Subject: Changeover disconnector for our standby-power cabinets

Hello,

We build cabinets that feed a building from either the mains or a generator. We need a hand-worked, three-pole changeover knife disconnector for them: 380 V, 50 Hz, 630 A, 20,000 a year. It should be a middle-priced product.

One lever selects source one, off or source two, and each position must hold by itself. The two sources must never be joined, even for a moment. If someone lets go part-way, the contacts must not stay half made. The fitter opens the breaker first, so it never switches load. He must see from the front, with nothing removed, that each pole is open.

It sits indoors in a locked cabinet, so bare terminals are fine. Closed, it must survive a 32 kA fault behind fuses. We need 8 kV impulse withstand, with 8 mm of air and 12.5 mm of creepage between poles and across every open gap. The terminals may rise 65 K.

The lever should need no more than 150 N, and survive 400 N when a careless fitter forces it against the end of its swing. Each terminal must take a 580 N cable pull and 300 N from the side.

Room: 230 mm high over the terminals, 300 mm wide with the lever, and 200 mm from the mounting plate to the front of the body. The lever may reach 360 mm from the plate and swing past the terminals. One person mounts it, so 6 kg at most.

It bolts to a flat plate with four M8 screws on 240 x 50 mm. The load leaves at the top and both sources enter below, on M12 lugs, with the poles at 65 mm centres. The frame needs an M10 earth.

Our maker moulds and stamps switchgear parts and assembles by hand with simple fixtures. He has no welding or riveting line. Our fitters must be able to open it for cleaning with ordinary spanners.

Regards

# The design

**What the brief comes down to**

The switch never breaks load, so it needs no arc chutes. It needs visible gaps, firm contacts and a lever that cannot stop half-way. The hard loads are 630 A of heat, 400 N on the lever and the cables pulling on nine terminals.

**1. Three poles that serve both sources**

Two ordinary three-pole switches with an interlock would be the obvious answer. Six poles at 65 mm make a body about 405 mm wide, against 300 mm allowed. So each pole has one common terminal above and two lower ones, front and rear, and one moving contact chooses between them.

**2. A rigid double-ended knife**

- A blade hinged on the common terminal would open each pole only once, and its pivot would carry 630 A.
- Instead a straight blade pair, 97 mm long, turns about its middle. Lever down, it joins the front lower terminal to the rear wing of the common. Lever up, it joins the rear lower terminal to the front wing.
- At off the blades lie level, 11.7 mm to each side of the axis. The contacts start at 24 mm, so each end has 12.3 mm of air, and every pole opens twice.
- The lower contacts touch at about 23 degrees either side of off. A rigid pair cannot reach both sources.

**3. Pressure carried by the blades**

- Sprung jaws on the fixed contacts would need four sets a pole. Springs on the blades need two, six in all.
- A pin through both blades carries a coil spring of 13.6 N/mm. The pair rests 5.2 mm apart on the rotor's web and spreads to 6 mm on the contact. That gives 4.4 x 13.6 = 60 N open and 5.2 x 13.6 = 71 N closed.
- The blade edges flare by 12 degrees and the contacts are bevelled, so the pair rides on. The common's wings slope 20 degrees and touch about 4 degrees after the lower contacts, so only half the lips climb at once.
- In a fault the parallel currents in the two blades pull them together, which tightens the grip.

**4. Copper for 630 A**

- Terminals are 35 x 6 mm, 210 mm2, or 3.0 A/mm2. The lower terminal's neck has 183 mm2, or 3.4. On the way to its front wing the common terminal has about 140 mm2 round the stud's hole, or 4.5.
- Two blades have 182 mm2 together, or 3.5 A/mm2, and 149 mm2 across the pin holes, or 4.2 over a few millimetres.
- Terminals are tinned. Blades stay bare and greased.

**5. A body sliced between the poles**

- A one-piece body would need screws or inserts for nine terminals. Four bakelite housings, stacked along the shaft and pulled together by two M8 studs, trap the terminals in pockets at three seams. Taking out the studs parts the stack for cleaning.
- Pockets are 6.2 mm deep for the 6 mm bar, so the seams always close. Silicone pads squeezed by 0.55 mm take up the slack.
- Keys, claws and ears on the terminals pass cable loads to the mouldings. A pull on a lower terminal lands on its key and one claw, which stand out 4 mm.
- The studs pass among live parts, so each runs in one unbroken glass-epoxy tube. The upper one crosses the common terminals, where a 16.5 mm collar of the housing carries its pull through a 17.5 mm hole.
- A clear pane in front of each pole shows the blades through a 41 x 71 mm window.

**6. A lever that will not stop half-way**

- A single sprung roller would push the shaft sideways with nearly 500 N. Two opposed rollers cancel.
- They run on a hardened cam. Nested springs of 37.4 N/mm together give 486 N a side on the crest and about 255 N in the off notch.
- The crest lies at 19 degrees, before any contact touches. Short of it the lever falls back to off. Past it the springs drive the blades home at 45 degrees.
- Blade drag is 12 faces x 71 N x 0.15 x 42 mm = 5.4 N m when greased.

**7. Drive for 400 N on the knob**

- 400 N x 178.5 mm = 71 N m. The 6 x 18 mm steel core of the handle sees 200 MPa where it leaves the hub, 0.57 of yield.
- The 16 mm square shaft sees about 90 MPa in shear round its tapped hole. C45 yields in shear at about 175.
- Two lugs on the cam meet stops in the right housing with 1.15 kN each. If the cam alone bears, on 5 x 4.5 mm, that is 51 MPa in compression, where bakelite bears 150 or more.
- The rotors drive each other by four moulded dogs, about 33 MPa in bearing if a far pole sticks.

**Making it at 20,000 a year**

- Housings, rotors and handle: compression moulded thermoset, with draft along the pull. Two slides form each rotor's blade opening. The handle is moulded over its core.
- Terminals, blades, guides, brackets, stop plate and handle core: stamped, with bends no tighter than one thickness.
- Cam: blanked, its tracks milled, then case hardened.
- Shaft: sawn from square bar, milled and tapped.
- Plungers and panes: injection moulded.
- Contact pins and rollers: cold formed. Springs: coiled. Pads: die cut. Stud tubes: sawn.
- Bought: studs, nuts, washers, screws, clips and the rollers' axles. Nothing is welded or riveted.

**Assembly**

1. Fit blades, guides, springs, pins and clips to each rotor.
2. Stand the left housing in a fixture. Lay in four pads, three terminals, the rotor at off and the pane.
3. Add a middle housing and repeat. Close with the right housing.
4. Add shaft, cam, stop plate and plungers with their rollers. Push in the springs from a jig that squeezes them.
5. Slide in the tubes, then add brackets and studs. Tighten evenly to 8 N m, about 5 kN a stud.
6. Fit the earth bolt and the handle. Test torque, insulation and resistance.

**Check against the brief**

- *Size:* met. 208 of 230 mm over the terminals, 262 of 300 mm wide to the handle screw, 181 of 200 mm to the front of the body, and 322 of 360 mm to the lever's tip at off.
- *Mass:* met, about 5 of 6 kg.
- *Interfaces:* met. M8 on 240 x 50 mm, 13 mm holes for M12, 65 mm pitch, M10 earth.
- *Sources never joined, poles visible:* met. The two sources touch 46 degrees apart, and the windows reach 35 mm above and below the axis, past the contact edges at 24 mm.
- *Air and creepage:* air across the open gaps is 12.3 mm in the off notch as drawn, but an estimated 8.5 mm with all play against us is too close to 8 mm to call met. The tolerances must be summed, and the drive's play cut if they leave less. Air between the poles, creepage and the 8 kV are to be tested.
- *65 K and 32 kA:* to be tested. I expect a rise of about 40 K.
- *150 N on the lever:* an estimated 23 N m greased, or 129 N. To be tested.
- *400 N on the lever:* handle core and shaft hold by the sums above, and the stops in compression. Bending at the stops' roots has to be worked out. The bracket foot, estimated at 190 MPa, is to be tested.
- *Cable loads:* 300 N along the shaft bends the lower terminal to 50 MPa. 580 N pulls its neck to only 3 MPa. Half-hard copper, yielding at about 200 MPa, holds. Soft copper may not, so the drawing must name the temper. The mouldings are to be tested.
- *Positions hold, no half-made contact:* not met with dry contacts, the rest to be tested. The margin on the wings' ramp is only about 0.5 N m, so dry contacts can hang and must be pushed home. The grease is part of the design. A steeper cam flank cannot cure it, since at a dry friction of 0.4 the blades drag 14 N m, and opening against drag and flank would take over 28 N m, or 160 N. The lever must instead wind a spring that then throws the blades in or out.
- *No welding or riveting:* met.
- *Cleaning with spanners:* not met. With the studs out, the right bracket no longer shuts in the squeezed detent springs. They can fly at the fitter, and go back only with the jig. Screws of its own must hold that bracket to the right housing.
- *Cost:* not costed. Parts, tools and assembly must be priced before release.

Three weak spots remain:

- The lever can balance on the crest, within about one degree. The blade lips then already overlap the lower contacts' edges with less than 1 mm of air, so only the off notch isolates. The lever needs a padlock hasp that closes only in that notch, to be locked before anyone works on the load.
- Play in the drive can leave the far pole up to 3 degrees short. The dogs need a closer fit, or the heat test must pass with that pole short.
- Lugs should be tightened against a second spanner, because their torque otherwise goes into the bakelite. The fitting instructions must say so.

The model that follows still lacks three things, and each holds up its release:

- the spring that throws the blades
- the right bracket's screws
- the hasp

design.py (build123d, millimetres) builds the pieces and their assembly, and ends with product, the parts list, where each made piece names the folder of its shop programs. Its other words: bodies: what moves as one, the first standing still; joins: how the copies of a body hold; joints: a tree, each at 0 in the pose drawn; holds_by: the pair that keeps a setting, or hand, or load; stops: copies that meet at the end of a range; followers: pushed along until they touch; springs: their two ends; order: each copy with the way it comes from, and how far; show: about six seconds of the product at work; stands: false if it is held, hung or bolted down; mounted: what a wall, door or bench holds; yearly: how many are made in a year; spec: the ratings, loads, sizes and flows of such a product; tools: tool points with their payload.

FILE: design.py
"""Three-pole 630 A changeover knife disconnector with a side lever."""

from math import asin, atan, cos, degrees, hypot, radians, sin, tan

from build123d import *


# Pieces are drawn with Z along the shaft, X toward the back and Y up.
HEIGHT, WIDTH, DEPTH = 208, 252, 181
AXIS = HEIGHT / 2
PITCH = 65
SEAMS = (-PITCH, 0, PITCH)
THROW = 45  # from 0 to I or II
POSE = 19
DRAFT, FIT_DRAFT = 1, 0.6
PLAY = 0.2

# Terminals
BAR_T, PALM_W = 6, 35
PALM_HOLE, PALM_HOLE_Y = 13, AXIS - 17.5  # takes an M12 bolt and cable lug
POLES = [seam - BAR_T / 2 for seam in SEAMS]
LOWER_X, LOWER_CHAMFER = 34, 9
CONTACT_Y, CONTACT_IN, CONTACT_OUT, CONTACT_R = 24, 21.5, 47, 6
KEY_X, KEY_Y, NOTCH_Y = 51, (42, 48.5), 58  # a key locks the lower terminal in the solid corner
CLAW_X, CLAW_Y, CLAW_W = 12.5, (35, 54), 6  # two claws embrace the middle block, and take the lug's torque with the key
FLARE_Y, FLARE_SLOPE = 68, 0.75  # the common terminal widens below its palm
WING_X, WING_KNEE, WING_ANGLE = 44, 31, 20  # its wings rise outward, and make 4 degrees after the lower contacts
EAR_Y, THROAT = (41.5, 50.5), (35, 34.5)  # it stands on two ears, over teeth of the housing
BEVEL_DEEP, BEVEL_ANGLE = 1.7, 30
POCKET = BAR_T + PLAY  # the seams close on the thickest bar
PAD_D, PAD_T, PAD_SQUEEZE, PAD_AT = 8, 3, 0.55, (40, 46)  # pads press the terminals against the next housing
CORNERS = [(x, y) for x in (1, -1) for y in (1, -1)]
PADS = [(x * PAD_AT[0], y * PAD_AT[1]) for x, y in CORNERS]

# Housings
BODY, BODY_R = 112, 7
CROWN = 0.4  # the outside falls this much toward each seam for draft
END_L = 40
WALL, PARTITION = 5.5, 5
END_X, MIDDLE_PARTING = PITCH + END_L, (PITCH - BAR_T) / 2
ROOM_LEFT, ROOM_RIGHT = 31, 24  # from an outer pole to its end wall
CHAMBER_R, CHAMBER_Y, CHAMBER_FRONT, RIB, CORING_R, CORING_D = 52, 49, 47.5, 4, 1.5, 4.5
WINDOW_W, WINDOW_H, MULLION = 41, 71, 3
RECESS_LEFT, RECESS_RIGHT = 25.5, 28
PANE_T, PANE_X, PANE_GRIP = 2, 52.5, 2  # the pane stands in grooves
PANE_W, PANE_H = PITCH - MULLION - 2 * PLAY, WINDOW_H + 2 * (PANE_GRIP - PLAY)
SLEEVE_R = 22
BARRIER_TOP, BARRIER_W = 21.5, (5, 14)
VENT_W, VENT_H, VENT_PITCH = 28, 5, 14
STUD_D, STUD_L, STUD_END, STUD_HOLE = 8, 240, 119, 8.6
STUDS = [(-8, 42), (-8, -42)]
TUNNEL_R = 10.5
TUBE_D, TUBE_WALL, TUBE_L, TUBE_PLAY = 10, 0.9, 2 * END_X - 0.8, 0.3  # insulates a stud, and bears no terminal
COLLAR_D, COLLAR_HOLE = 16.5, 17.5  # a collar passes through the common terminal, and carries the upper stud's pull across the seam
TONGUE_X, TONGUE_Y, TONGUE_H, TONGUE_PLAY = (47.5, 53.4), (39.5, 51), 3.5, 0.15  # align the housings, and bar the seam round each key

# Blades and their springs
BLADE_L, BLADE_T, BLADE_FLAT, BLADE_GAP = 97, 4, 12.3, 5.2
LIP_R, LIP_ANGLE, LIP_L = 4, 12, 4  # the die needs a lip one thickness long
BLADE_BACK = BLADE_GAP / 2 + BLADE_T
PIN_X, PIN_D, PIN_HOLE = 29, 4, 4.2
PIN_HEAD_D, PIN_HEAD_H, PIN_TIP, PIN_EDGE = 7.5, 1.6, 1.6, 0.3
CLIP_GROOVE, CLIP_D, CLIP_T, CLIP_PLAY = 3.2, 7, 0.6, 0.05
CONTACT_SPRING = {"wire": 1.2, "outer": 8.5, "active_coils": 4, "free_length": 14.4, "fitted_length": 10}
GUIDE_T, GUIDE_R, GUIDE_W, GUIDE_GAP = 1, 1, 22, 2.2
GUIDE_BACK, GUIDE_TAIL, GUIDE_NOSE, GUIDE_NOSE_W = 5, 18, 5, 8  # from the pin's axis
GUIDE_H = CONTACT_SPRING["fitted_length"] - GUIDE_GAP
SPREAD = GUIDE_GAP - LIP_R * (1 - cos(radians(LIP_ANGLE))) - LIP_L * sin(radians(LIP_ANGLE))  # until a lip meets the guides
SEAT = -BLADE_BACK - CONTACT_SPRING["fitted_length"]
PIN_GRIP = BLADE_BACK - SEAT + GUIDE_T
PIN_L = PIN_GRIP + CLIP_T + PIN_TIP

# Rotors
HUB_R, HUB_HALF, JOURNAL_R = 20, 12, 18.4
SLOT_W, SLOT_HALF, FINGER_W = 23.8, 10.2, 8
END_PLAY = 0.3
ROTOR_LEFT = END_L - BAR_T / 2 - END_PLAY
DOG_W, DOG_L, DOG_R = 8, 5, 18  # four dogs drive the next rotor by the slots across its end
SOCKET_FLOOR = 14

# Drive and detent
CAM_T, CAM_R, STOP_T = 5, 27, 4.5
# (angle, radius, rounding): the notch for 0, a pointed crest, and a flank that drives the blades home against the stop
CAM_TRACK = [(0, 18, 3.2), (10, 24.2, 8), (POSE, 27.3, 0.8), (32, 23.3, 12), (THROW + 4, 17, 3.2), (66, 25, 3)]
STOP_HUB, STOP_ROOT = [(22.5, 18, 8)], 22  # the stop plate's flanks stay clear of the plungers' noses
LUG_ROOT, LUG_R, LUG_W = 26, 34, 10
CAM_HOLES = [((x * 13.5, -x * 13.5), 5.5) for x in (1, -1)]  # locate the blank
DETENT_ANGLE = 45
DETENT_SPRING = {"wire": 2.4, "outer": 14, "active_coils": 8, "free_length": 42, "fitted_length": 29}
INNER_SPRING = {**DETENT_SPRING, "wire": 1.5, "outer": 8.6, "active_coils": 14}  # nests in it, wound the other hand
DETENT_DEEP = DETENT_SPRING["outer"] + 2 * PLAY
PLUNGER_X = END_X - DETENT_DEEP / 2
CAM_X = PLUNGER_X - CAM_T / 2
CAM_FLOOR = CAM_X - PLAY - PITCH
ROLLER_D, ROLLER_L, AXLE_D, AXLE_L, AXLE_PLAY = 8, 6.4, 3, 14, 0.15
ROLLER_R, LIFT = CAM_R + ROLLER_D / 2, 7.7
PLUNGER_W, PLUNGER_H, PLUNGER_WALL, PLUNGER_R, FORK = 19.6, 14, 2.5, 0.6, 2.5
SPRING_SEAT, SKIRT = ROLLER_D / 2 + 0.5 + PLUNGER_WALL, 19  # from the roller's axis
CHANNEL_END = ROLLER_R + SPRING_SEAT + DETENT_SPRING["fitted_length"]
SHAFT_BAR, SHAFT_BAR_R, SHAFT_IN, SHAFT_SQUARE, SHAFT_R = 18, 1, 18.5, 16, 1.5
DRIVE_PLAY = 0.25  # outlasts blanking, hardening and plating
SHAFT_SHORT = 1  # the shaft ends short of the washer, so that the screw clamps core, handle and cam
SCREW_D, SCREW_PITCH, SCREW_L = 8, 1.25, 20
TAP_MOUTH, TAP_DEPTH, TAP_DRILL, DRILL_DEPTH = 8.6, 16, 6.8, 20

# Brackets: the four slots take M8 screws on 240 x 50
SHEET_T, BEND_R = 2.5, 2.5
BRACKET_H, BRACKET_FRONT, BRACKET_R = 106, 53.5, 6
FOOT_SLOT, FOOT_SLOT_PITCH, FOOT_SLOT_X = 9, 50, 119
FOOT_Y, OUTSIDE = DEPTH - BODY / 2, END_X + SHEET_T
BEND_START = FOOT_Y - SHEET_T - BEND_R
OPENING_D, SMALL_HOLE, SMALL_GRID, EARTH_HOLE, EARTH_X = 38, 4.5, (48, 42), 11, 90
BRACKET_HOLES = [((0, 0), OPENING_D), ((EARTH_X, 0), EARTH_HOLE), *[(at, STUD_HOLE) for at in STUDS],
                 *[((x * SMALL_GRID[0] / 2, y * SMALL_GRID[1] / 2), SMALL_HOLE) for x, y in CORNERS]]

# Handle
HANDLE_X, HANDLE_T, HANDLE_EDGE = 122, 20, 2
STEM_W, STEM_L, KNOB_X, KNOB_R = 26, 117, 178.5, 18
HANDLE_HUB_R, HUB_COVER, WELL_D, SPIGOT_D = 19.5, 3, 25, 37.4
PANEL_RIM, PANEL_DEEP, PANEL_DRAFT = 4, 3, 5
SUPPORT_D, SUPPORT_X = 4, (68, 157)  # left by the pins that hold the core in the mould
PIP_D, PIP_X = 2, 183
CORE_T, CORE_W, CORE_L, CORE_EYE = 6, 18, 182, 15
CORE_KEY_D, CORE_KEY_X = 6, (130, 170)
CORE_FACE = HANDLE_X + CORE_T / 2
SHAFT_OUT = CORE_FACE - SHAFT_SHORT - CAM_X

# Bought fasteners
EARTH_D, EARTH_L = 10, 30  # the earth bolt on the right bracket has room for a lug under its washer
HEXAGON = {8: (13, 6.8, 5.3), 10: (16, 8.4, 6.4)}  # by thread: across flats, height of the nut, height of the head
WASHER, HEAVY_WASHER, EARTH_WASHER = (8.4, 16, 1.6), (8.4, 23, 4), (10.5, 20, 2)  # bore, outside, thickness
LOCK_WASHER, EARTH_LOCK_WASHER = (8.1, 14.8, 2), (10.2, 18.1, 2.2)  # pressed flat, all on the right side

UP = (Align.CENTER, Align.CENTER, Align.MIN)
DOWN = (Align.CENTER, Align.CENTER, Align.MAX)


def polar(r, angle, across=0):
    """The point r out along that angle and `across` to the left of it."""
    c, s = cos(radians(angle)), sin(radians(angle))
    return r * c - across * s, r * s + across * c


def square(side, r):
    return [(x * side / 2, y * side / 2, r) for x, y in ((1, 1), (-1, 1), (-1, -1), (1, -1))]


def rounded(corners):
    """The face inside corners (x, y, radius)."""
    with BuildSketch(mode=Mode.PRIVATE) as sketch:
        with BuildLine():
            FilletPolyline([c[:2] for c in corners], radius=[c[2] for c in corners], close=True)
        make_face()
    return sketch.sketch


def drafted(sketch, start, end, angle=DRAFT):
    """The sketch at z = start, drawn to z = end and shrinking by its draft."""
    neutral = Plane((0, 0, start), z_dir=(0, 0, end - start))
    prisms = [Solid.extrude(Pos(Z=start) * face, (0, 0, end - start)) for face in sketch.faces()]
    return [prism.draft([f for f in prism.faces() if abs(f.normal_at().Z) < 0.5], neutral, angle) for prism in prisms]


def taper_pin(d, start, end, at=(0, 0), angle=FIT_DRAFT):
    """A round pin of diameter d at z = start, shrinking by its draft toward z = end."""
    tip = d / 2 - abs(end - start) * tan(radians(angle))
    return Solid.make_cone(d / 2, tip, abs(end - start), Plane((*at, start), z_dir=(0, 0, end - start)))


def common_outline():
    half = PALM_W / 2
    side = [
        (*COMMON_EDGE[-2], 10), (*COMMON_EDGE[-1], 3), (WING_X, THROAT[1], 2), (*THROAT, 3), (THROAT[0], EAR_Y[0], 3),
        (CONTACT_OUT, EAR_Y[0], 1.5), (CONTACT_OUT, EAR_Y[1], 1.5), (half + (FLARE_Y - EAR_Y[1]) * FLARE_SLOPE, EAR_Y[1], 3), (half, FLARE_Y, 3), (half, AXIS, 3),
    ]
    return side + [(-x, y, r) for x, y, r in reversed(side)]


def lower_outline():
    """The rear one; the front one is the same piece turned over."""
    inner, outer, (high, low) = LOWER_X - PALM_W / 2, LOWER_X + PALM_W / 2, CLAW_Y
    corners = [
        (CONTACT_OUT, CONTACT_Y, CONTACT_R), (CONTACT_IN, CONTACT_Y, 3),
        (CLAW_X, high - CLAW_W, 3), (CLAW_X, high, 1.5), (inner, high, 1.5), (inner, low, 1.5), (CLAW_X, low, 1.5), (CLAW_X, low + CLAW_W, 1.5), (inner, low + CLAW_W, 1.5),
        (inner, AXIS - LOWER_CHAMFER, 6), (inner + LOWER_CHAMFER, AXIS, 6), (outer - LOWER_CHAMFER, AXIS, 6), (outer, AXIS - LOWER_CHAMFER, 6),
        (outer, NOTCH_Y, 1.5), (CONTACT_OUT, NOTCH_Y, 1.5), (CONTACT_OUT, KEY_Y[1], 1.5), (KEY_X, KEY_Y[1], 1.5),
        (KEY_X, KEY_Y[0], 1.5), (CONTACT_OUT, KEY_Y[0], 1.5),
    ]
    return [(x, -y, r) for x, y, r in corners]


# The contact edges, with the metal on their left
WING_Y = CONTACT_Y + (WING_X - WING_KNEE) * tan(radians(WING_ANGLE))
COMMON_EDGE = [(-WING_X, WING_Y), (-WING_KNEE, CONTACT_Y), (WING_KNEE, CONTACT_Y), (WING_X, WING_Y)]
LOWER_EDGE = [(CONTACT_OUT, -CONTACT_Y), (CONTACT_IN, -CONTACT_Y)]
COMMON_HOLES = [((0, PALM_HOLE_Y), PALM_HOLE), (STUDS[0], COLLAR_HOLE)]
LOWER_HOLES = [((LOWER_X, -PALM_HOLE_Y), PALM_HOLE)]


def pierced(outline, holes, *openings):
    with BuildSketch(mode=Mode.PRIVATE) as blank:
        add(rounded(outline))
        for at, d in holes:
            with Locations(at):
                Circle(d / 2, mode=Mode.SUBTRACT)
        for opening in openings:
            add(rounded(opening), mode=Mode.SUBTRACT)
    return blank.sketch


def terminal(outline, holes, edge):
    """A flat bar whose contact edge is bevelled on both faces."""
    run = BEVEL_DEEP / tan(radians(BEVEL_ANGLE))
    with BuildPart() as bar:
        extrude(pierced(outline, holes), BAR_T / 2, dir=(0, 0, 1), both=True)
        for start, end in zip(edge, edge[1:]):
            along = Vector(end) - Vector(start)
            with BuildSketch(Plane(Vector(start) + along / 2, x_dir=(0, 0, -1), z_dir=along)):
                for face in (1, -1):
                    Polygon((face * BAR_T / 2, 0), (face * BAR_T / 2, run), (face * (BAR_T / 2 - BEVEL_DEEP), 0), align=None)
            extrude(amount=along.length / 2 + CONTACT_R, both=True, mode=Mode.SUBTRACT)
    return bar.part


def make_common_terminal():
    return terminal(common_outline(), COMMON_HOLES, COMMON_EDGE)


def make_lower_terminal():
    return terminal(lower_outline(), LOWER_HOLES, LOWER_EDGE)


def make_terminal_pad():
    with BuildPart() as pad:
        Cylinder(PAD_D / 2, PAD_T, align=UP)
    return pad.part


def make_stud_tube():
    return ring(TUBE_D - 2 * TUBE_WALL, TUBE_D, TUBE_L)


def housing_half(length, room, recess, seats):
    """One side of a pole, from the seam at z = 0 to its widest section at z = length.
    room and recess are measured from the pole's middle; seats: this side carries the terminals."""
    pole = BAR_T / 2 if seats else -BAR_T / 2
    floor = pole + room
    buttress = (-STUDS[1][0], STUDS[1][1])  # backs the rear contact, as the lower stud's tunnel backs the front one
    with BuildSketch() as shell:
        RectangleRounded(BODY, BODY, BODY_R)
    with BuildSketch() as chamber:
        Circle(CHAMBER_R)
        with Locations((-CHAMBER_FRONT, 0)):
            Rectangle(BODY, 2 * CHAMBER_Y, align=(Align.MIN, Align.CENTER), mode=Mode.INTERSECT)
        for x, y in [*STUDS, buttress] if seats else STUDS:
            with Locations((x, y + y / 2)):
                SlotCenterToCenter(abs(y), 2 * TUNNEL_R, rotation=90, mode=Mode.SUBTRACT)
        if seats:  # a barrier between the lower contacts
            with Locations((0, -CHAMBER_Y)):
                top, root = (w / 2 for w in BARRIER_W)
                Polygon((-root, 0), (root, 0), (top, CHAMBER_Y - BARRIER_TOP), (-top, CHAMBER_Y - BARRIER_TOP), align=None, mode=Mode.SUBTRACT)
    with BuildSketch() as opening:
        with Locations((-BODY / 2, 0)):
            Rectangle(BODY / 2, WINDOW_H)
    with BuildSketch() as rebate:
        with Locations((PANE_T / 2 + PLAY / 2 - PANE_X, 0)):
            Rectangle(2 * WALL, WINDOW_H, align=(Align.MAX, Align.CENTER))
    groove_l = pole + (PITCH - MULLION) / 2
    with BuildSketch() as groove:
        with Locations((-PANE_X, 0)):
            ease = PLAY + 2 * groove_l * tan(radians(FIT_DRAFT))
            Rectangle(PANE_T + ease, WINDOW_H + 2 * PANE_GRIP + ease)
    with BuildSketch() as vents:
        with Locations((CHAMBER_R, 0)), GridLocations(0, VENT_PITCH, 1, 3):
            Rectangle(3 * WALL, VENT_H)
    with BuildSketch() as pockets:
        for outline in (common_outline(), lower_outline(), [(-x, y, r) for x, y, r in lower_outline()]):
            add(rounded(outline))
        offset(amount=PLAY)
        with Locations(STUDS[0]):
            Circle(COLLAR_D / 2, mode=Mode.SUBTRACT)
    with BuildSketch() as tongues:
        (inner, outer), (low, high) = TONGUE_X, TONGUE_Y
        for u, v in CORNERS:
            add(rounded([(u * x, v * y, r) for x, y, r in ((inner, low, 0.5), (outer, low, 2.5), (outer, high, 2.5), (inner, high, 0.5))]))
        if not seats:
            offset(amount=TONGUE_PLAY)
    with BuildPart() as half:
        add(drafted(shell.sketch, length, 0, degrees(atan(CROWN / length))))
        add(drafted(chamber.sketch, 0, floor) + [taper_pin(CORING_D, 0, floor, at) for at in PADS], mode=Mode.SUBTRACT)
        add(drafted(opening.sketch, 0, pole + WINDOW_W / 2, FIT_DRAFT), mode=Mode.SUBTRACT)
        add(drafted(rebate.sketch, 0, pole + recess, FIT_DRAFT), mode=Mode.SUBTRACT)
        add(drafted(groove.sketch, 0, groove_l, FIT_DRAFT), mode=Mode.SUBTRACT)
        add(drafted(vents.sketch, 0, pole + VENT_W / 2), mode=Mode.SUBTRACT)
        mouth = pole + HUB_HALF + END_PLAY  # the sleeve carries the rotor's journal
        add(taper_pin(2 * SLEEVE_R + 2 * (floor - mouth) * tan(radians(DRAFT)), floor, mouth, angle=DRAFT))
        add(taper_pin(2 * (JOURNAL_R + PLAY), mouth, length), mode=Mode.SUBTRACT)
        add([taper_pin(TUBE_D + TUBE_PLAY + 2 * length * tan(radians(FIT_DRAFT)), 0, length, at) for at in STUDS], mode=Mode.SUBTRACT)
        if seats:
            add(drafted(tongues.sketch, 0, -TONGUE_H, 3 * DRAFT))
            add(drafted(pockets.sketch, -TONGUE_H, POCKET, FIT_DRAFT), mode=Mode.SUBTRACT)
            add([taper_pin(PAD_D + 3 * PLAY, 0, BAR_T + PAD_T - PAD_SQUEEZE, at) for at in PADS], mode=Mode.SUBTRACT)
            add(taper_pin(TUBE_D, 0, floor, buttress), mode=Mode.SUBTRACT)
        else:
            add(drafted(tongues.sketch, 0, TONGUE_H + PLAY, 3 * DRAFT), mode=Mode.SUBTRACT)
    return half.part


def make_left_housing():
    return housing_half(END_L, ROOM_LEFT, RECESS_LEFT, True).mirror(Plane.XY)


def make_middle_housing():
    room, recess = (PITCH - PARTITION) / 2, (PITCH - MULLION) / 2
    with BuildPart() as housing:
        add(housing_half(MIDDLE_PARTING, room, recess, False))
        add(housing_half(PITCH - MIDDLE_PARTING, room, recess, True).mirror(Plane.XY.offset(PITCH / 2)))
    return housing.part


def make_right_housing():
    """Its outer face holds the detent, and the stops for I and II."""
    stop = LUG_W / 2 + (END_L - CAM_FLOOR) * tan(radians(DRAFT))
    with BuildSketch() as cam_room:
        for angle in (DETENT_ANGLE + 90, DETENT_ANGLE - 90):
            Polygon(polar(0, angle - THROW, -stop), polar(BODY, angle - THROW, -stop), polar(BODY, angle + THROW, stop), polar(0, angle + THROW, stop), align=None)
        Circle(LUG_R + 1, mode=Mode.INTERSECT)
        Circle(CAM_R + 1)
    with BuildSketch() as channels:  # wide for the plungers, narrow for their springs
        ease = 2 * PLAY + 2 * DETENT_DEEP * tan(radians(FIT_DRAFT))
        Rectangle(2 * (ROLLER_R + SKIRT + 1), PLUNGER_W + ease, rotation=DETENT_ANGLE)
        Rectangle(2 * CHANNEL_END + PLAY, DETENT_DEEP + PLAY, rotation=DETENT_ANGLE)
        Circle(SLEEVE_R)
    with BuildSketch() as coring:
        Rectangle(BODY - 2 * WALL, BODY - 2 * WALL)
        Circle(LUG_R + 1 + RIB, mode=Mode.SUBTRACT)
        Rectangle(2 * BODY, PLUNGER_W + 2 * WALL, rotation=DETENT_ANGLE, mode=Mode.SUBTRACT)
        with Locations((STUDS[0][0], 0)):
            Rectangle(2 * TUNNEL_R, BODY, mode=Mode.SUBTRACT)
        add([face for face in coring.faces() if face.area > 100], mode=Mode.REPLACE)
        fillet(coring.vertices(), CORING_R)
    with BuildPart() as housing:
        add(housing_half(END_L, ROOM_RIGHT, RECESS_RIGHT, False))
        add(drafted(cam_room.sketch + coring.sketch, END_L, CAM_FLOOR), mode=Mode.SUBTRACT)
        add(drafted(channels.sketch, END_L, END_L - DETENT_DEEP, FIT_DRAFT), mode=Mode.SUBTRACT)
    return housing.part


def make_pane():
    with BuildPart() as pane:
        Box(PANE_W, PANE_H, PANE_T)
    return pane.part


def slot_core(reach=PIN_X):
    """The taper that forms the blade slots from the +X side."""
    ease = 2 * reach * tan(radians(FIT_DRAFT))
    with BuildSketch() as slot:
        Rectangle(2 * SLOT_HALF + ease, SLOT_W + ease)
    return Rot(Y=90) * drafted(slot.sketch, reach, 0, FIT_DRAFT)[0]


def make_rotor():
    shoulder, reach = PITCH - ROTOR_LEFT - END_PLAY, PIN_X - PIN_D / 2 - PLAY
    with BuildSketch() as web_section:
        Rectangle(BLADE_GAP, SLOT_W + RIB)
    with BuildSketch() as finger_section:
        Rectangle(2 * BLADE_GAP, FINGER_W)
    with BuildSketch() as dogs:
        with PolarLocations(0, 2, angular_range=180):
            Rectangle(2 * HUB_R, DOG_W)
        Circle(DOG_R, mode=Mode.INTERSECT)
    with BuildSketch() as dog_slots, PolarLocations(0, 2, angular_range=180):
        Rectangle(2 * HUB_R, DOG_W + PLAY)
    socket = rounded(square(SHAFT_BAR + 3 * PLAY, SHAFT_BAR_R))
    hub = [taper_pin(2 * HUB_R, 0, way * HUB_HALF) for way in (1, -1)]
    with BuildPart() as web:  # spaces the blades, and its fingers keep their pins in place
        add(hub + [Rot(Y=way) * drafted(finger_section.sketch, 0, reach)[0] for way in (90, -90)])
        add(Part() + [Rot(Y=way) * drafted(web_section.sketch, 0, reach, FIT_DRAFT)[0] for way in (90, -90)], mode=Mode.INTERSECT)
    with BuildPart() as rotor:
        add(hub)
        add([taper_pin(2 * JOURNAL_R, HUB_HALF, shoulder), taper_pin(2 * JOURNAL_R, -HUB_HALF, -ROTOR_LEFT)])
        add([slot_core(), Rot(Z=180) * slot_core()], mode=Mode.SUBTRACT)
        add(web.part)
        add(drafted(dogs.sketch, shoulder, shoulder + DOG_L, FIT_DRAFT))
        add(drafted(dog_slots.sketch, -ROTOR_LEFT, DOG_L - ROTOR_LEFT, FIT_DRAFT), mode=Mode.SUBTRACT)
        add(drafted(socket, shoulder + DOG_L, SOCKET_FLOOR, FIT_DRAFT) + drafted(socket, -ROTOR_LEFT, -SOCKET_FLOOR, FIT_DRAFT), mode=Mode.SUBTRACT)
    return rotor.part


def make_blade():
    """Its contact face is z = 0; both edges are flared away from it as a lead-in."""
    with BuildPart() as blade:
        with BuildSketch(Plane.YZ):
            with BuildLine():
                flat = Line((0, 0), (BLADE_FLAT / 2, 0))
                bend = JernArc(flat @ 1, flat % 1, LIP_R + BLADE_T, LIP_ANGLE)
                lip = PolarLine(bend @ 1, LIP_L, LIP_ANGLE)
                edge = PolarLine(lip @ 1, BLADE_T, LIP_ANGLE + 90)
                back = PolarLine(edge @ 1, LIP_L, LIP_ANGLE + 180)
                bend = JernArc(back @ 1, back % 1, LIP_R, -LIP_ANGLE)
                Polyline(bend @ 1, (0, BLADE_T), (0, 0))
            make_face()
            mirror(about=Plane.YZ)
        extrude(amount=BLADE_L / 2, both=True)
        with GridLocations(2 * PIN_X, 0, 2, 1):
            Hole(PIN_HOLE / 2)
    return blade.part


def make_spring_guide():
    """The spring bears on z = 0; the tail is keyed in the rotor's slot and limits the blades' spread."""
    wall, top = -GUIDE_BACK - GUIDE_T / 2, GUIDE_H - GUIDE_T / 2
    with BuildPart() as guide:
        with BuildSketch(Plane.XZ):
            with BuildLine():
                FilletPolyline((GUIDE_NOSE, -GUIDE_T / 2), (wall, -GUIDE_T / 2), (wall, top), (-GUIDE_TAIL, top), radius=GUIDE_R + GUIDE_T / 2)
            trace(line_width=GUIDE_T)
        extrude(amount=GUIDE_W / 2, both=True)
        with BuildSketch():
            Polygon((GUIDE_NOSE, GUIDE_NOSE_W / 2), (GUIDE_NOSE, GUIDE_W / 2), (GUIDE_NOSE - (GUIDE_W - GUIDE_NOSE_W) / 2, GUIDE_W / 2), align=None)
            mirror(about=Plane.XZ)
            Circle(PIN_HOLE / 2)
        extrude(amount=-GUIDE_T, mode=Mode.SUBTRACT)
    return guide.part


def make_contact_pin():
    with BuildPart() as pin:
        Cylinder(PIN_HEAD_D / 2, PIN_HEAD_H, align=UP)
        Cylinder(PIN_D / 2, PIN_L, align=DOWN)
        chamfer(pin.edges().group_by(Axis.Z)[0] + pin.edges().group_by(Axis.Z)[-1], PIN_EDGE)
        with BuildSketch(Plane.XY.offset(CLIP_PLAY - PIN_GRIP)):
            Circle(PIN_D)
            Circle(CLIP_GROOVE / 2, mode=Mode.SUBTRACT)
        extrude(amount=-CLIP_T - CLIP_PLAY, mode=Mode.SUBTRACT)
    return pin.part


def ring(bore, outside, high):
    with BuildPart() as part:
        Cylinder(outside / 2, high, align=UP)
        Hole(bore / 2)
    return part.part


def coil(spring):
    return ring(spring["outer"] - 2 * spring["wire"], spring["outer"], spring["fitted_length"])


def make_contact_spring():
    return coil(CONTACT_SPRING)


def make_detent_spring():
    return coil(DETENT_SPRING)


def make_inner_detent_spring():
    return coil(INNER_SPRING)


def lugged(track, root=LUG_ROOT):
    """An outline that has the track to both sides of each plunger, and two stop lugs."""
    corners = []
    for middle in (DETENT_ANGLE, DETENT_ANGLE + 180):
        corners += [(*polar(r, middle + angle), edge) for angle, r, edge in sorted({(side * a, r, e) for a, r, e in track for side in (1, -1)})]
        corners += [(*polar(r, middle + 90, side * LUG_W / 2), 1.5) for r, side in ((root, -1), (LUG_R, -1), (LUG_R, 1), (root, 1))]
    return corners


DRIVE_HOLE = square(SHAFT_SQUARE + DRIVE_PLAY, SHAFT_R)


def make_detent_cam():
    with BuildPart() as cam:
        extrude(pierced(lugged(CAM_TRACK), CAM_HOLES, DRIVE_HOLE), CAM_T, dir=(0, 0, 1))
    return cam.part


def make_stop_plate():
    """It doubles the cam's lugs, and keeps the shaft in behind the bracket."""
    with BuildPart() as plate:
        extrude(pierced(lugged(STOP_HUB, STOP_ROOT), [], DRIVE_HOLE), STOP_T, dir=(0, 0, 1))
    return plate.part


def make_plunger():
    """The roller's axis is X. A fork straddles the cam, and two skirts flank the spring."""
    root = SPRING_SEAT - PLUNGER_WALL
    with BuildSketch() as section:
        RectangleRounded(PLUNGER_H, PLUNGER_W, 1)
    with BuildSketch() as fork:
        Rectangle(ROLLER_L + 3 * PLAY, 2 * PLUNGER_W)
    with BuildSketch() as spring_room:
        Rectangle(2 * PLUNGER_H, DETENT_DEEP + 2 * PLUNGER_R)
    with BuildPart() as plunger:
        add(drafted(section.sketch, SPRING_SEAT, -FORK, FIT_DRAFT) + drafted(section.sketch, SPRING_SEAT, SKIRT, FIT_DRAFT))
        for core, end in ((*drafted(fork.sketch, -FORK, root, FIT_DRAFT), -1), (*drafted(spring_room.sketch, SKIRT, SPRING_SEAT, FIT_DRAFT), 0)):
            add(core.fillet(PLUNGER_R, core.edges().group_by(Axis.Z)[end]), mode=Mode.SUBTRACT)
        with BuildSketch(Plane.YZ):  # the spring keeps the axle in these open seats
            with Locations((0, -FORK)):
                SlotCenterToCenter(2 * FORK, AXLE_D, rotation=90)
        extrude(amount=PLUNGER_H, both=True, mode=Mode.SUBTRACT)
    return plunger.part


def make_roller():
    return ring(AXLE_D + AXLE_PLAY, ROLLER_D, ROLLER_L)


def make_roller_axle():
    with BuildPart() as axle:
        Cylinder(AXLE_D / 2, AXLE_L, align=UP)
        chamfer(axle.edges().filter_by(GeomType.CIRCLE), PIN_EDGE)
    return axle.part


def make_drive_shaft():
    with BuildPart() as shaft:
        extrude(rounded(square(SHAFT_BAR, SHAFT_BAR_R)), -SHAFT_IN, dir=(0, 0, 1))
        extrude(rounded(square(SHAFT_SQUARE, SHAFT_R)), SHAFT_OUT, dir=(0, 0, 1))
        with Locations((0, 0, SHAFT_OUT)):
            CounterSinkHole(SCREW_D / 2, TAP_MOUTH / 2, TAP_DEPTH, 90)
            Hole(TAP_DRILL / 2, DRILL_DEPTH)
    return shaft.part


def core_outline():
    half = CORE_W / 2
    side = [(CORE_EYE, CORE_EYE, 9), (-half, CORE_EYE, 6), (-CORE_EYE - 1, half, 6), (-CORE_L, half, 6)]
    return side + [(x, -y, r) for x, y, r in reversed(side)]


def make_handle_core():
    with BuildPart() as core:
        extrude(pierced(core_outline(), [((-x, 0), CORE_KEY_D) for x in CORE_KEY_X], DRIVE_HOLE), CORE_T / 2, dir=(0, 0, 1), both=True)
    return core.part


def grip(inset):
    """The flared end of the lever, so far inside its outline."""
    with BuildSketch(mode=Mode.PRIVATE) as sketch:
        with BuildLine():
            run, half = KNOB_X - STEM_L, STEM_W / 2 - inset
            start = Line((-STEM_L, -half), (-STEM_L, half))
            flare = degrees(asin((KNOB_R - inset) / hypot(run, half)) - atan(half / run))
            knob = CenterArc((-KNOB_X, 0), KNOB_R - inset, 90 - flare, 180 + 2 * flare)
            Line(start @ 1, knob @ 0)
            Line(knob @ 1, start @ 0)
        make_face()
    return sketch.sketch


def make_handle():
    face, core_face = HANDLE_T / 2, CORE_T / 2
    with BuildSketch() as outline:
        add(grip(0))
        with Locations((-STEM_L, 0)):
            Rectangle(STEM_L - CORE_EYE / 2, STEM_W, align=(Align.MIN, Align.CENTER))
        fillet(outline.vertices().filter_by_position(Axis.X, -STEM_L - 1, 1 - STEM_L), STEM_L)
        fillet(outline.vertices().group_by(Axis.X)[-1], 2 * HANDLE_EDGE)
    with BuildPart() as handle:
        add(drafted(outline.sketch, 0, face) + drafted(outline.sketch, 0, -face))
        fillet(handle.edges().group_by(Axis.Z)[0] + handle.edges().group_by(Axis.Z)[-1], HANDLE_EDGE)
        add([taper_pin(2 * HANDLE_HUB_R, 0, end, angle=DRAFT) for end in (core_face + HUB_COVER, HANDLE_EDGE - face)])
        spigot_end = CAM_X + CAM_T + STOP_T - HANDLE_X  # runs in the bracket's opening and clamps the cam
        add(taper_pin(SPIGOT_D, HANDLE_EDGE - face, spigot_end))
        for way in (1, -1):
            add(drafted(grip(PANEL_RIM), way * face, way * (face - PANEL_DEEP), PANEL_DRAFT), mode=Mode.SUBTRACT)
            add([taper_pin(SUPPORT_D, way * face, way * core_face, (-x, 0), DRAFT) for x in SUPPORT_X], mode=Mode.SUBTRACT)
            add(taper_pin(PIP_D, way * face, way * (face - PANEL_DEEP - PIP_D / 2), (-PIP_X, 0), DRAFT), mode=Mode.SUBTRACT)
        add(taper_pin(WELL_D, face, core_face, angle=DRAFT), mode=Mode.SUBTRACT)
        add(drafted(rounded(square(SHAFT_SQUARE + 3 * PLAY, SHAFT_R)), spigot_end, -core_face, FIT_DRAFT), mode=Mode.SUBTRACT)
        add(make_handle_core(), mode=Mode.SUBTRACT)
        extrude(rounded(DRIVE_HOLE), core_face, both=True, mode=Mode.SUBTRACT)
    return handle.part


def make_bracket():
    """It lies against the housing with z = 0, and its foot stands out along +Z."""
    foot = WIDTH / 2 - END_X
    with BuildPart() as bracket:
        with BuildSketch() as plate:
            with Locations((-BRACKET_FRONT, 0)):
                Rectangle(BRACKET_FRONT + BEND_START, BRACKET_H, align=(Align.MIN, Align.CENTER))
            fillet(plate.vertices().group_by(Axis.X)[0], BRACKET_R)
            for at, d in BRACKET_HOLES:
                with Locations(at):
                    Circle(d / 2, mode=Mode.SUBTRACT)
        extrude(amount=SHEET_T)
        revolve(bracket.faces().sort_by(Axis.X)[-1], Axis((BEND_START, 0, SHEET_T + BEND_R), (0, -1, 0)), 90)
        extrude(bracket.faces().sort_by(Axis.Z)[-1], foot - SHEET_T - BEND_R)
        fillet(bracket.edges().filter_by(Axis.X).group_by(Axis.Z)[-1], BRACKET_R)
        with BuildSketch(Plane.YZ.offset(FOOT_Y)):
            with Locations((0, foot)), GridLocations(FOOT_SLOT_PITCH, 0, 2, 1):
                SlotCenterToCenter(WIDTH - 2 * FOOT_SLOT_X, FOOT_SLOT, rotation=90)
        extrude(amount=-SHEET_T, mode=Mode.SUBTRACT)
    return bracket.part


def hexagon(flats, high):
    with BuildPart() as head:
        with BuildSketch():
            RegularPolygon(flats / 2, 6, major_radius=False)
        extrude(amount=high)
        with BuildSketch(Plane.XZ):
            Polygon((0, 0), (flats / 2, 0), (flats / 2 + 1.4, 0.8), (flats / 2 + 1.4, high - 0.8), (flats / 2, high), (0, high), align=None)
        revolve(axis=Axis.Z, mode=Mode.INTERSECT)
    return head.part


def hexagon_nut(d):
    flats, high, _ = HEXAGON[d]
    with BuildPart() as nut:
        add(hexagon(flats, high))
        Hole(d / 2)
    return nut.part


def hexagon_bolt(d, length):
    flats, _, high = HEXAGON[d]
    with BuildPart() as bolt:
        add(hexagon(flats, high))
        Cylinder(d / 2, length, align=DOWN)
        chamfer(bolt.edges().group_by(Axis.Z)[0], 0.6)
    return bolt.part


def split_ring(bore, outside, high):
    with BuildPart() as washer:
        add(ring(bore, outside, high))
        with Locations(Location((outside / 2, 0, high / 2), (30, 0, 0))):
            Box(outside / 2, 0.5, 4 * high, mode=Mode.SUBTRACT)
    return washer.part


def make_nut():
    return hexagon_nut(STUD_D)


def make_earth_nut():
    return hexagon_nut(EARTH_D)


def make_handle_screw():
    return hexagon_bolt(SCREW_D, SCREW_L)


def make_earth_bolt():
    return hexagon_bolt(EARTH_D, EARTH_L)


def make_tie_stud():
    with BuildPart() as stud:
        Cylinder(STUD_D / 2, STUD_L, align=DOWN)
        chamfer(stud.edges().filter_by(GeomType.CIRCLE), 0.6)
    return stud.part


def make_washer():
    return ring(*WASHER)


def make_handle_washer():
    return ring(*HEAVY_WASHER)


def make_earth_washer():
    return ring(*EARTH_WASHER)


def make_lock_washer():
    return split_ring(*LOCK_WASHER)


def make_earth_lock_washer():
    return split_ring(*EARTH_LOCK_WASHER)


def make_clip():
    with BuildPart() as clip:
        add(ring(CLIP_GROOVE, CLIP_D, CLIP_T))
        Box(CLIP_D, 0.85 * CLIP_GROOVE, CLIP_T, align=(Align.MIN, Align.CENTER, Align.MIN), mode=Mode.SUBTRACT)
    return clip.part


def fixed(x, at=(0, 0), way=1):
    """A place at x along the shaft; way = -1 turns the piece to face left."""
    return Pos(x, 0, AXIS) * Location(Plane.YZ) * Pos(*at) * Rot(X=0 if way > 0 else 180)


def turned(x):
    return fixed(x) * Rot(Z=-POSE)


def detent(r, side):
    """A place r out along a plunger's channel, with Z outward."""
    return fixed(PLUNGER_X) * Rot(Z=DETENT_ANGLE + side) * Pos(X=r) * Rot(Y=90)


def roller_place(length, side):
    """On a roller's axis, for a piece of that length."""
    return detent(ROLLER_R, side) * Rot(Y=-90) * Pos(Z=-length / 2)


def pin_places(x):
    """At each contact pin, x from the middle of its pole."""
    return [turned(pole + x) * Rot(Z=end) * Pos(X=PIN_X) for pole in POLES for end in (0, 180)]

if __name__ == "__main__":
    middle, common, lower, pane, bracket = make_middle_housing(), make_common_terminal(), make_lower_terminal(), make_pane(), make_bracket()
    rotor, blade, guide, pin, clip = make_rotor(), make_blade(), make_spring_guide(), make_contact_pin(), make_clip()
    contact_spring, detent_spring, inner_spring, plunger = make_contact_spring(), make_detent_spring(), make_inner_detent_spring(), make_plunger()
    roller, axle, pad, tube = make_roller(), make_roller_axle(), make_terminal_pad(), make_stud_tube()
    stud, nut, washer, lock_washer = make_tie_stud(), make_nut(), make_washer(), make_lock_washer()
    assembly = Compound(children=[
        fixed(SEAMS[0]) * make_left_housing(),  # Left housing-1
        *[fixed(seam) * middle for seam in SEAMS[:2]],  # Middle housing
        fixed(SEAMS[2]) * make_right_housing(),  # Right housing-1
        *[fixed(pole) * common for pole in POLES],  # Common terminal
        *[fixed(pole) * Rot(Y=side) * lower for pole in POLES for side in (180, 0)],  # Lower terminal
        *[fixed(seam - BAR_T - PAD_T + PAD_SQUEEZE, at) * pad for seam in SEAMS for at in PADS],  # Terminal pad
        *[fixed(pole, (-PANE_X, 0)) * Rot(Y=90) * pane for pole in POLES],  # Pane
        *[turned(pole) * rotor for pole in POLES],  # Rotor
        *[turned(pole) * Rot(X=side) * Pos(Z=BLADE_GAP / 2) * blade for pole in POLES for side in (180, 0)],  # Blade
        *[place * pin for place in pin_places(BLADE_BACK)],  # Contact pin
        *[place * contact_spring for place in pin_places(SEAT)],  # Contact spring
        *[place * guide for place in pin_places(SEAT)],  # Spring guide
        *[place * Rot(Z=180) * clip for place in pin_places(SEAT - GUIDE_T - CLIP_T)],  # Clip
        turned(CAM_X) * make_drive_shaft(),  # Drive shaft-1
        turned(CAM_X) * make_detent_cam(),  # Detent cam-1
        turned(CAM_X + CAM_T) * make_stop_plate(),  # Stop plate-1
        *[detent(ROLLER_R, side) * plunger for side in (0, 180)],  # Plunger
        *[roller_place(ROLLER_L, side) * roller for side in (0, 180)],  # Roller
        *[roller_place(AXLE_L, side) * axle for side in (0, 180)],  # Roller axle
        *[detent(ROLLER_R + SPRING_SEAT, side) * detent_spring for side in (0, 180)],  # Detent spring
        *[detent(ROLLER_R + SPRING_SEAT, side) * inner_spring for side in (0, 180)],  # Inner detent spring
        *[fixed(-TUBE_L / 2, at) * tube for at in STUDS],  # Stud tube
        *[fixed(way * END_X, way=way) * bracket for way in (-1, 1)],  # Bracket
        *[fixed(-STUD_END, at, -1) * stud for at in STUDS],  # Tie stud
        *[fixed(way * OUTSIDE, at, way) * washer for way in (-1, 1) for at in STUDS],  # Washer
        *[fixed(OUTSIDE + WASHER[2], at) * lock_washer for at in STUDS],  # Lock washer
        *[fixed(-OUTSIDE - WASHER[2], at, -1) * nut for at in STUDS],  # Nut
        *[fixed(OUTSIDE + WASHER[2] + LOCK_WASHER[2], at) * nut for at in STUDS],  # Nut
        fixed(END_X, (EARTH_X, 0), -1) * make_earth_bolt(),  # Earth bolt-1
        fixed(OUTSIDE, (EARTH_X, 0)) * make_earth_washer(),  # Earth washer-1
        fixed(OUTSIDE + EARTH_WASHER[2], (EARTH_X, 0)) * make_earth_lock_washer(),  # Earth lock washer-1
        fixed(OUTSIDE + EARTH_WASHER[2] + EARTH_LOCK_WASHER[2], (EARTH_X, 0)) * make_earth_nut(),  # Earth nut-1
        turned(HANDLE_X) * make_handle_core(),  # Handle core-1
        turned(HANDLE_X) * make_handle(),  # Handle-1
        turned(CORE_FACE) * make_handle_washer(),  # Handle washer-1
        turned(CORE_FACE + HEAVY_WASHER[2]) * lock_washer,  # Lock washer-3
        turned(CORE_FACE + HEAVY_WASHER[2] + LOCK_WASHER[2]) * make_handle_screw(),  # Handle screw-1
    ])


def point(place):
    return [round(v, 3) for v in place.position]


def heading(place):
    return [round(v, 4) for v in place.z_axis.direction]


def names(piece, *numbers):
    return [f"{piece}-{n}" for n in numbers]


def made(name, material, finish, **more):
    return {name: {"folder": name.lower().replace(" ", "_"), "material": material, "finish": finish, **more}}


LEFT, RIGHT = [-1, 0, 0], [1, 0, 0]
FRONT, BACK = ([0, round(s * cos(radians(POSE)), 4), round(-s * sin(radians(POSE)), 4)] for s in (-1, 1))
HOUSINGS = ["Left housing-1", "Middle housing-1", "Middle housing-2", "Right housing-1"]
PAIRS = {n: (2 * n - 1, 2 * n) for n in (1, 2, 3)}  # each pole's two blades, pins and lower terminals
DETENTS = {1: 0, 2: 180}


def pole_steps(n):
    rear, front = PAIRS[n]
    return [
        {"put": names("Terminal pad", *range(4 * n - 3, 4 * n + 1)), "from": RIGHT, "travel": 20},
        {"put": [f"Common terminal-{n}", f"Lower terminal-{2 * n - 1}"], "from": RIGHT, "travel": 30},
        {"group": f"pole {n}", "steps": [
            {"put": [f"Rotor-{n}"]},
            {"put": names("Blade", *PAIRS[n]), "from": FRONT, "travel": 90},
            {"put": [f"Spring guide-{rear}"], "from": BACK, "travel": 45},
            {"put": [f"Spring guide-{front}"], "from": FRONT, "travel": 45},
            {"put": [f"Contact spring-{rear}"], "from": BACK, "travel": 30},
            {"put": [f"Contact spring-{front}"], "from": FRONT, "travel": 30},
            {"put": names("Contact pin", *PAIRS[n]), "from": RIGHT, "travel": 35},
            {"put": [f"Clip-{rear}"], "from": BACK, "travel": 15},
            {"put": [f"Clip-{front}"], "from": FRONT, "travel": 15},
            {"put": [f"Lower terminal-{2 * n}"], "from": [0, 0, -1], "travel": 30}]},
        {"put": [f"@pole {n}"], "from": RIGHT, "travel": 70},
        {"put": [f"Pane-{n}"], "from": RIGHT, "travel": 70},
        {"put": [HOUSINGS[n]], "from": RIGHT, "travel": 60},
    ]


def plunger_steps(k):
    nose = heading(detent(ROLLER_R, DETENTS[k] + 180))
    return [
        {"group": f"roller {k}", "steps": [{"put": [f"Roller-{k}"]}, {"put": [f"Roller axle-{k}"], "from": RIGHT, "travel": 20}]},
        {"group": f"plunger {k}", "steps": [{"put": [f"Plunger-{k}"]}, {"put": [f"@roller {k}"], "from": nose, "travel": 15}]},
        {"put": [f"@plunger {k}"], "from": RIGHT, "travel": 30},
        {"group": f"springs {k}", "steps": [{"put": [f"Detent spring-{k}"]}, {"put": [f"Inner detent spring-{k}"], "from": nose, "travel": 45}]},
        {"put": [f"@springs {k}"], "from": RIGHT, "travel": 30},  # pushed in from a jig that squeezes them
    ]


product = {
    "name": "Three-pole 630 A changeover knife disconnector",
    "yearly": 20000,
    "pieces": {
        **made("Left housing", "bakelite", "black plastic"),
        **made("Middle housing", "bakelite", "black plastic"),
        **made("Right housing", "bakelite", "black plastic"),
        **made("Common terminal", "copper ETP", "tin"),  # the terminals' bevels are coined
        **made("Lower terminal", "copper ETP", "tin"),
        **made("Terminal pad", "silicone", "dark grey rubber"),
        **made("Stud tube", "filament-wound GRP", "#7a4a2a plastic"),
        **made("Pane", "PC V0", "clear"),
        **made("Rotor", "BMC", "#a9aaa3 plastic"),
        **made("Blade", "copper ETP", "copper"),  # contacts, journals and detent are greased at assembly
        **made("Contact pin", "cold-heading steel C10C", "zinc steel"),
        **made("Contact spring", "spring steel", "blackened steel"),
        **made("Spring guide", "stainless steel 430", "stainless steel"),
        **made("Drive shaft", "steel C45", "zinc steel", threads=[{"male": False, "d": SCREW_D, "pitch": SCREW_PITCH, "from": [0, 0, SHAFT_OUT], "to": [0, 0, SHAFT_OUT - TAP_DEPTH]}]),
        **made("Detent cam", "case-hardening steel 16MnCr5", "blackened steel"),
        **made("Stop plate", "structural steel S355", "zinc steel"),
        **made("Plunger", "PA6-GF30", "black plastic"),
        **made("Roller", "case-hardening steel 16MnCr5", "blackened steel"),
        **made("Detent spring", "spring steel", "blackened steel"),
        **made("Inner detent spring", "spring steel", "blackened steel"),
        **made("Bracket", "structural steel S355", "#c8a95c zinc steel"),
        **made("Handle core", "structural steel S355", "#c8a95c zinc steel"),
        **made("Handle", "bakelite", "black plastic"),
        "Clip": {"bought": f"DIN6799 {CLIP_GROOVE}"},
        "Roller axle": {"bought": f"hardened dowel pin {AXLE_D} m6 x {AXLE_L}, steel, ISO 8734", "material": "bearing steel 100Cr6", "finish": "steel", "grams": 0.8},
        "Tie stud": {"bought": f"ROD M{STUD_D}x{STUD_L}"},
        "Washer": {"bought": "ISO7089 M8", "finish": "#c8a95c zinc steel"},
        "Nut": {"bought": "ISO4032 M8"},
        "Lock washer": {"bought": "spring lock washer M8, DIN 127 B, 8.1 x 14.8 x 2", "material": "zinc steel", "finish": "zinc steel", "grams": 1.6},
        "Handle washer": {"bought": "hardened heavy washer DIN 6340 M8, 8.4 x 23 x 4", "material": "steel C45", "finish": "zinc steel", "grams": 11.3},
        "Handle screw": {"bought": f"ISO4017 M{SCREW_D}x{SCREW_L}"},
        "Earth bolt": {"bought": f"ISO4017 M{EARTH_D}x{EARTH_L}"},
        "Earth washer": {"bought": f"ISO7089 M{EARTH_D}"},
        "Earth lock washer": {"bought": "spring lock washer M10, DIN 127 B, 10.2 x 18.1 x 2.2", "material": "zinc steel", "finish": "zinc steel", "grams": 2.6},
        "Earth nut": {"bought": f"ISO4032 M{EARTH_D}"},
    },
    "bodies": {
        "frame": HOUSINGS,
        "rotor": [*names("Rotor", *PAIRS), "Drive shaft-1", "Detent cam-1", "Stop plate-1", "Handle core-1", "Handle-1", "Handle washer-1", "Lock washer-3", "Handle screw-1"],
        **{f"blade {left}": [f"Blade-{left}"] for left, _ in PAIRS.values()},
        **{f"blade {pair[1]}": [f"Blade-{pair[1]}", *names("Contact pin", *pair), *names("Spring guide", *pair), *names("Clip", *pair)] for pair in PAIRS.values()},
        **{f"plunger {k}": [f"Plunger-{k}", f"Roller axle-{k}"] for k in DETENTS},
        **{f"roller {k}": [f"Roller-{k}"] for k in DETENTS},
    },
    "joins": [["Handle-1", "Handle core-1", "overmould"]],
    "joints": [  # short of the crest the rollers throw the lever back to 0; past it they drive the blades home
        {"name": "lever", "type": "hinge", "on": "frame", "moves": "rotor", "at": [0, 0, AXIS], "axis": LEFT, "range": [-THROW - POSE, THROW - POSE], "holds_by": ["Roller-1", "Detent cam-1"]},
        *[{"name": f"spread {k}", "type": "slide", "on": "rotor", "moves": f"blade {k}", "at": [POLES[n - 1], 0, AXIS], "axis": axis, "range": [0, round(SPREAD, 2)]}
          for n, pair in PAIRS.items() for k, axis in zip(pair, (LEFT, RIGHT))],
        # the plungers' range is what the cam gives them; their springs would yield further
        *[{"name": f"detent {k}", "type": "slide", "on": "frame", "moves": f"plunger {k}", "at": point(detent(ROLLER_R, side)), "axis": heading(detent(ROLLER_R, side)), "range": [-LIFT - PLAY, PLAY]}
          for k, side in DETENTS.items()],
        *[{"name": f"roll {k}", "type": "hinge", "on": f"plunger {k}", "moves": f"roller {k}", "at": point(detent(ROLLER_R, side)), "axis": RIGHT} for k, side in DETENTS.items()],
    ],
    "stops": [{"joint": "lever", "at": end - POSE, "between": ["Detent cam-1", "Right housing-1"]} for end in (-THROW, THROW)],
    "followers": [
        *[{"joint": f"spread {k}", "between": [f"Blade-{k}", f"Common terminal-{n}", *names("Lower terminal", *pair), f"Rotor-{n}"], "toward": -1} for n, pair in PAIRS.items() for k in pair],
        *[{"joint": f"detent {k}", "between": [f"Roller-{k}", "Detent cam-1"], "toward": -1} for k in DETENTS],
    ],
    "springs": [
        *[{"copy": f"Contact spring-{k}", "from": [f"blade {pair[1]}", point(pin_places(SEAT)[k - 1])], "to": [f"blade {pair[0]}", point(pin_places(-BLADE_BACK)[k - 1])]}
          for pair in PAIRS.values() for k in pair],
        *[{"copy": f"{spring}-{k}", "from": [f"plunger {k}", point(detent(ROLLER_R + SPRING_SEAT, side))], "to": ["frame", point(detent(CHANNEL_END, side))]}
          for spring in ("Detent spring", "Inner detent spring") for k, side in DETENTS.items()],
    ],
    "order": [
        {"put": [HOUSINGS[0]]},
        *[step for n in PAIRS for step in pole_steps(n)],
        {"put": ["Drive shaft-1"], "from": RIGHT, "travel": 40},
        {"put": ["Detent cam-1"], "from": RIGHT, "travel": 35},
        {"put": ["Stop plate-1"], "from": RIGHT, "travel": 35},
        *[step for k in DETENTS for step in plunger_steps(k)],
        {"put": names("Stud tube", 1, 2), "from": RIGHT, "travel": 220},
        {"put": ["Bracket-1"], "from": LEFT, "travel": 30},
        {"put": ["Bracket-2"], "from": RIGHT, "travel": 30},
        {"put": names("Tie stud", 1, 2), "from": LEFT, "travel": 250},
        {"put": names("Washer", 1, 2), "from": LEFT, "travel": 25},
        {"put": names("Nut", 1, 2), "from": LEFT, "travel": 25},
        {"put": names("Washer", 3, 4), "from": RIGHT, "travel": 25},
        {"put": names("Lock washer", 1, 2), "from": RIGHT, "travel": 25},
        {"put": names("Nut", 3, 4), "from": RIGHT, "travel": 25},  # tightened evenly to 8 N m
        {"put": ["Earth bolt-1"], "from": LEFT, "travel": 40},
        *[{"put": [copy], "from": RIGHT, "travel": 35} for copy in ("Earth washer-1", "Earth lock washer-1", "Earth nut-1")],
        {"group": "handle", "steps": [{"put": ["Handle core-1"]}, {"put": ["Handle-1"], "from": FRONT, "travel": 220}]},
        {"put": ["@handle"], "from": RIGHT, "travel": 35},
        *[{"put": [copy], "from": RIGHT, "travel": 35} for copy in ("Handle washer-1", "Lock washer-3", "Handle screw-1")],
    ],
    "show": [{"move": {"lever": angle - POSE}, "seconds": 1.2} for angle in (THROW, 0, -THROW, 0, POSE)],
    "stands": False,
    "mounted": names("Bracket", 1, 2),
    "spec": {
        "volts": 380, "amps": 630, "hz": 50, "ka": 32,  # switched off load only, and 32 kA only behind fuses
        "bil_kv": 8, "watts_lost": 105,
        "cooling": "AN", "ip": 0,  # IP00: the cabinet guards the bare terminals
        "size": [None, None, HEIGHT], "grams": 5000,
        "mates": [*[[copy, "lug M12"] for copy in names("Common terminal", *PAIRS) + names("Lower terminal", *range(1, 7))],
                  *[[copy, "mounting plate"] for copy in names("Bracket", 1, 2)], ["Earth bolt-1", "stud M10"]],
        "swap": {"pull": [0, -1, 0], "grip": "Middle housing-1", "live": False, "tools": True},
        "work": [{"drive": "lever", "by": "hand", "out": "lever", "travel": 2 * THROW, "newtons": 23000}],  # the rotors turn with the lever, which takes about 23 N m greased
        "loads": [{"joint": "lever", "newtons": 400},
                  {"on": "Lower terminal-3", "newtons": 580, "way": [0, 0, -1]},  # a pull on its cable
                  {"on": "Common terminal-2", "newtons": 580, "way": [0, 0, -1]},  # the weight of its bars
                  *[{"on": copy, "newtons": 300, "way": [0, -1, 0], "at": [POLES[0], y, AXIS + z]}  # a stiff cable, bent forward
                    for copy, y, z in (("Common terminal-1", 0, PALM_HOLE_Y), ("Lower terminal-1", -LOWER_X, -PALM_HOLE_Y))],
                  *[{"on": copy, "newtons": 300, "way": RIGHT, "at": [POLES[1], y, AXIS + z]}  # between the poles in a fault
                    for copy, y, z in (("Common terminal-2", 0, PALM_HOLE_Y), ("Lower terminal-3", -LOWER_X, -PALM_HOLE_Y))]],
    },
}
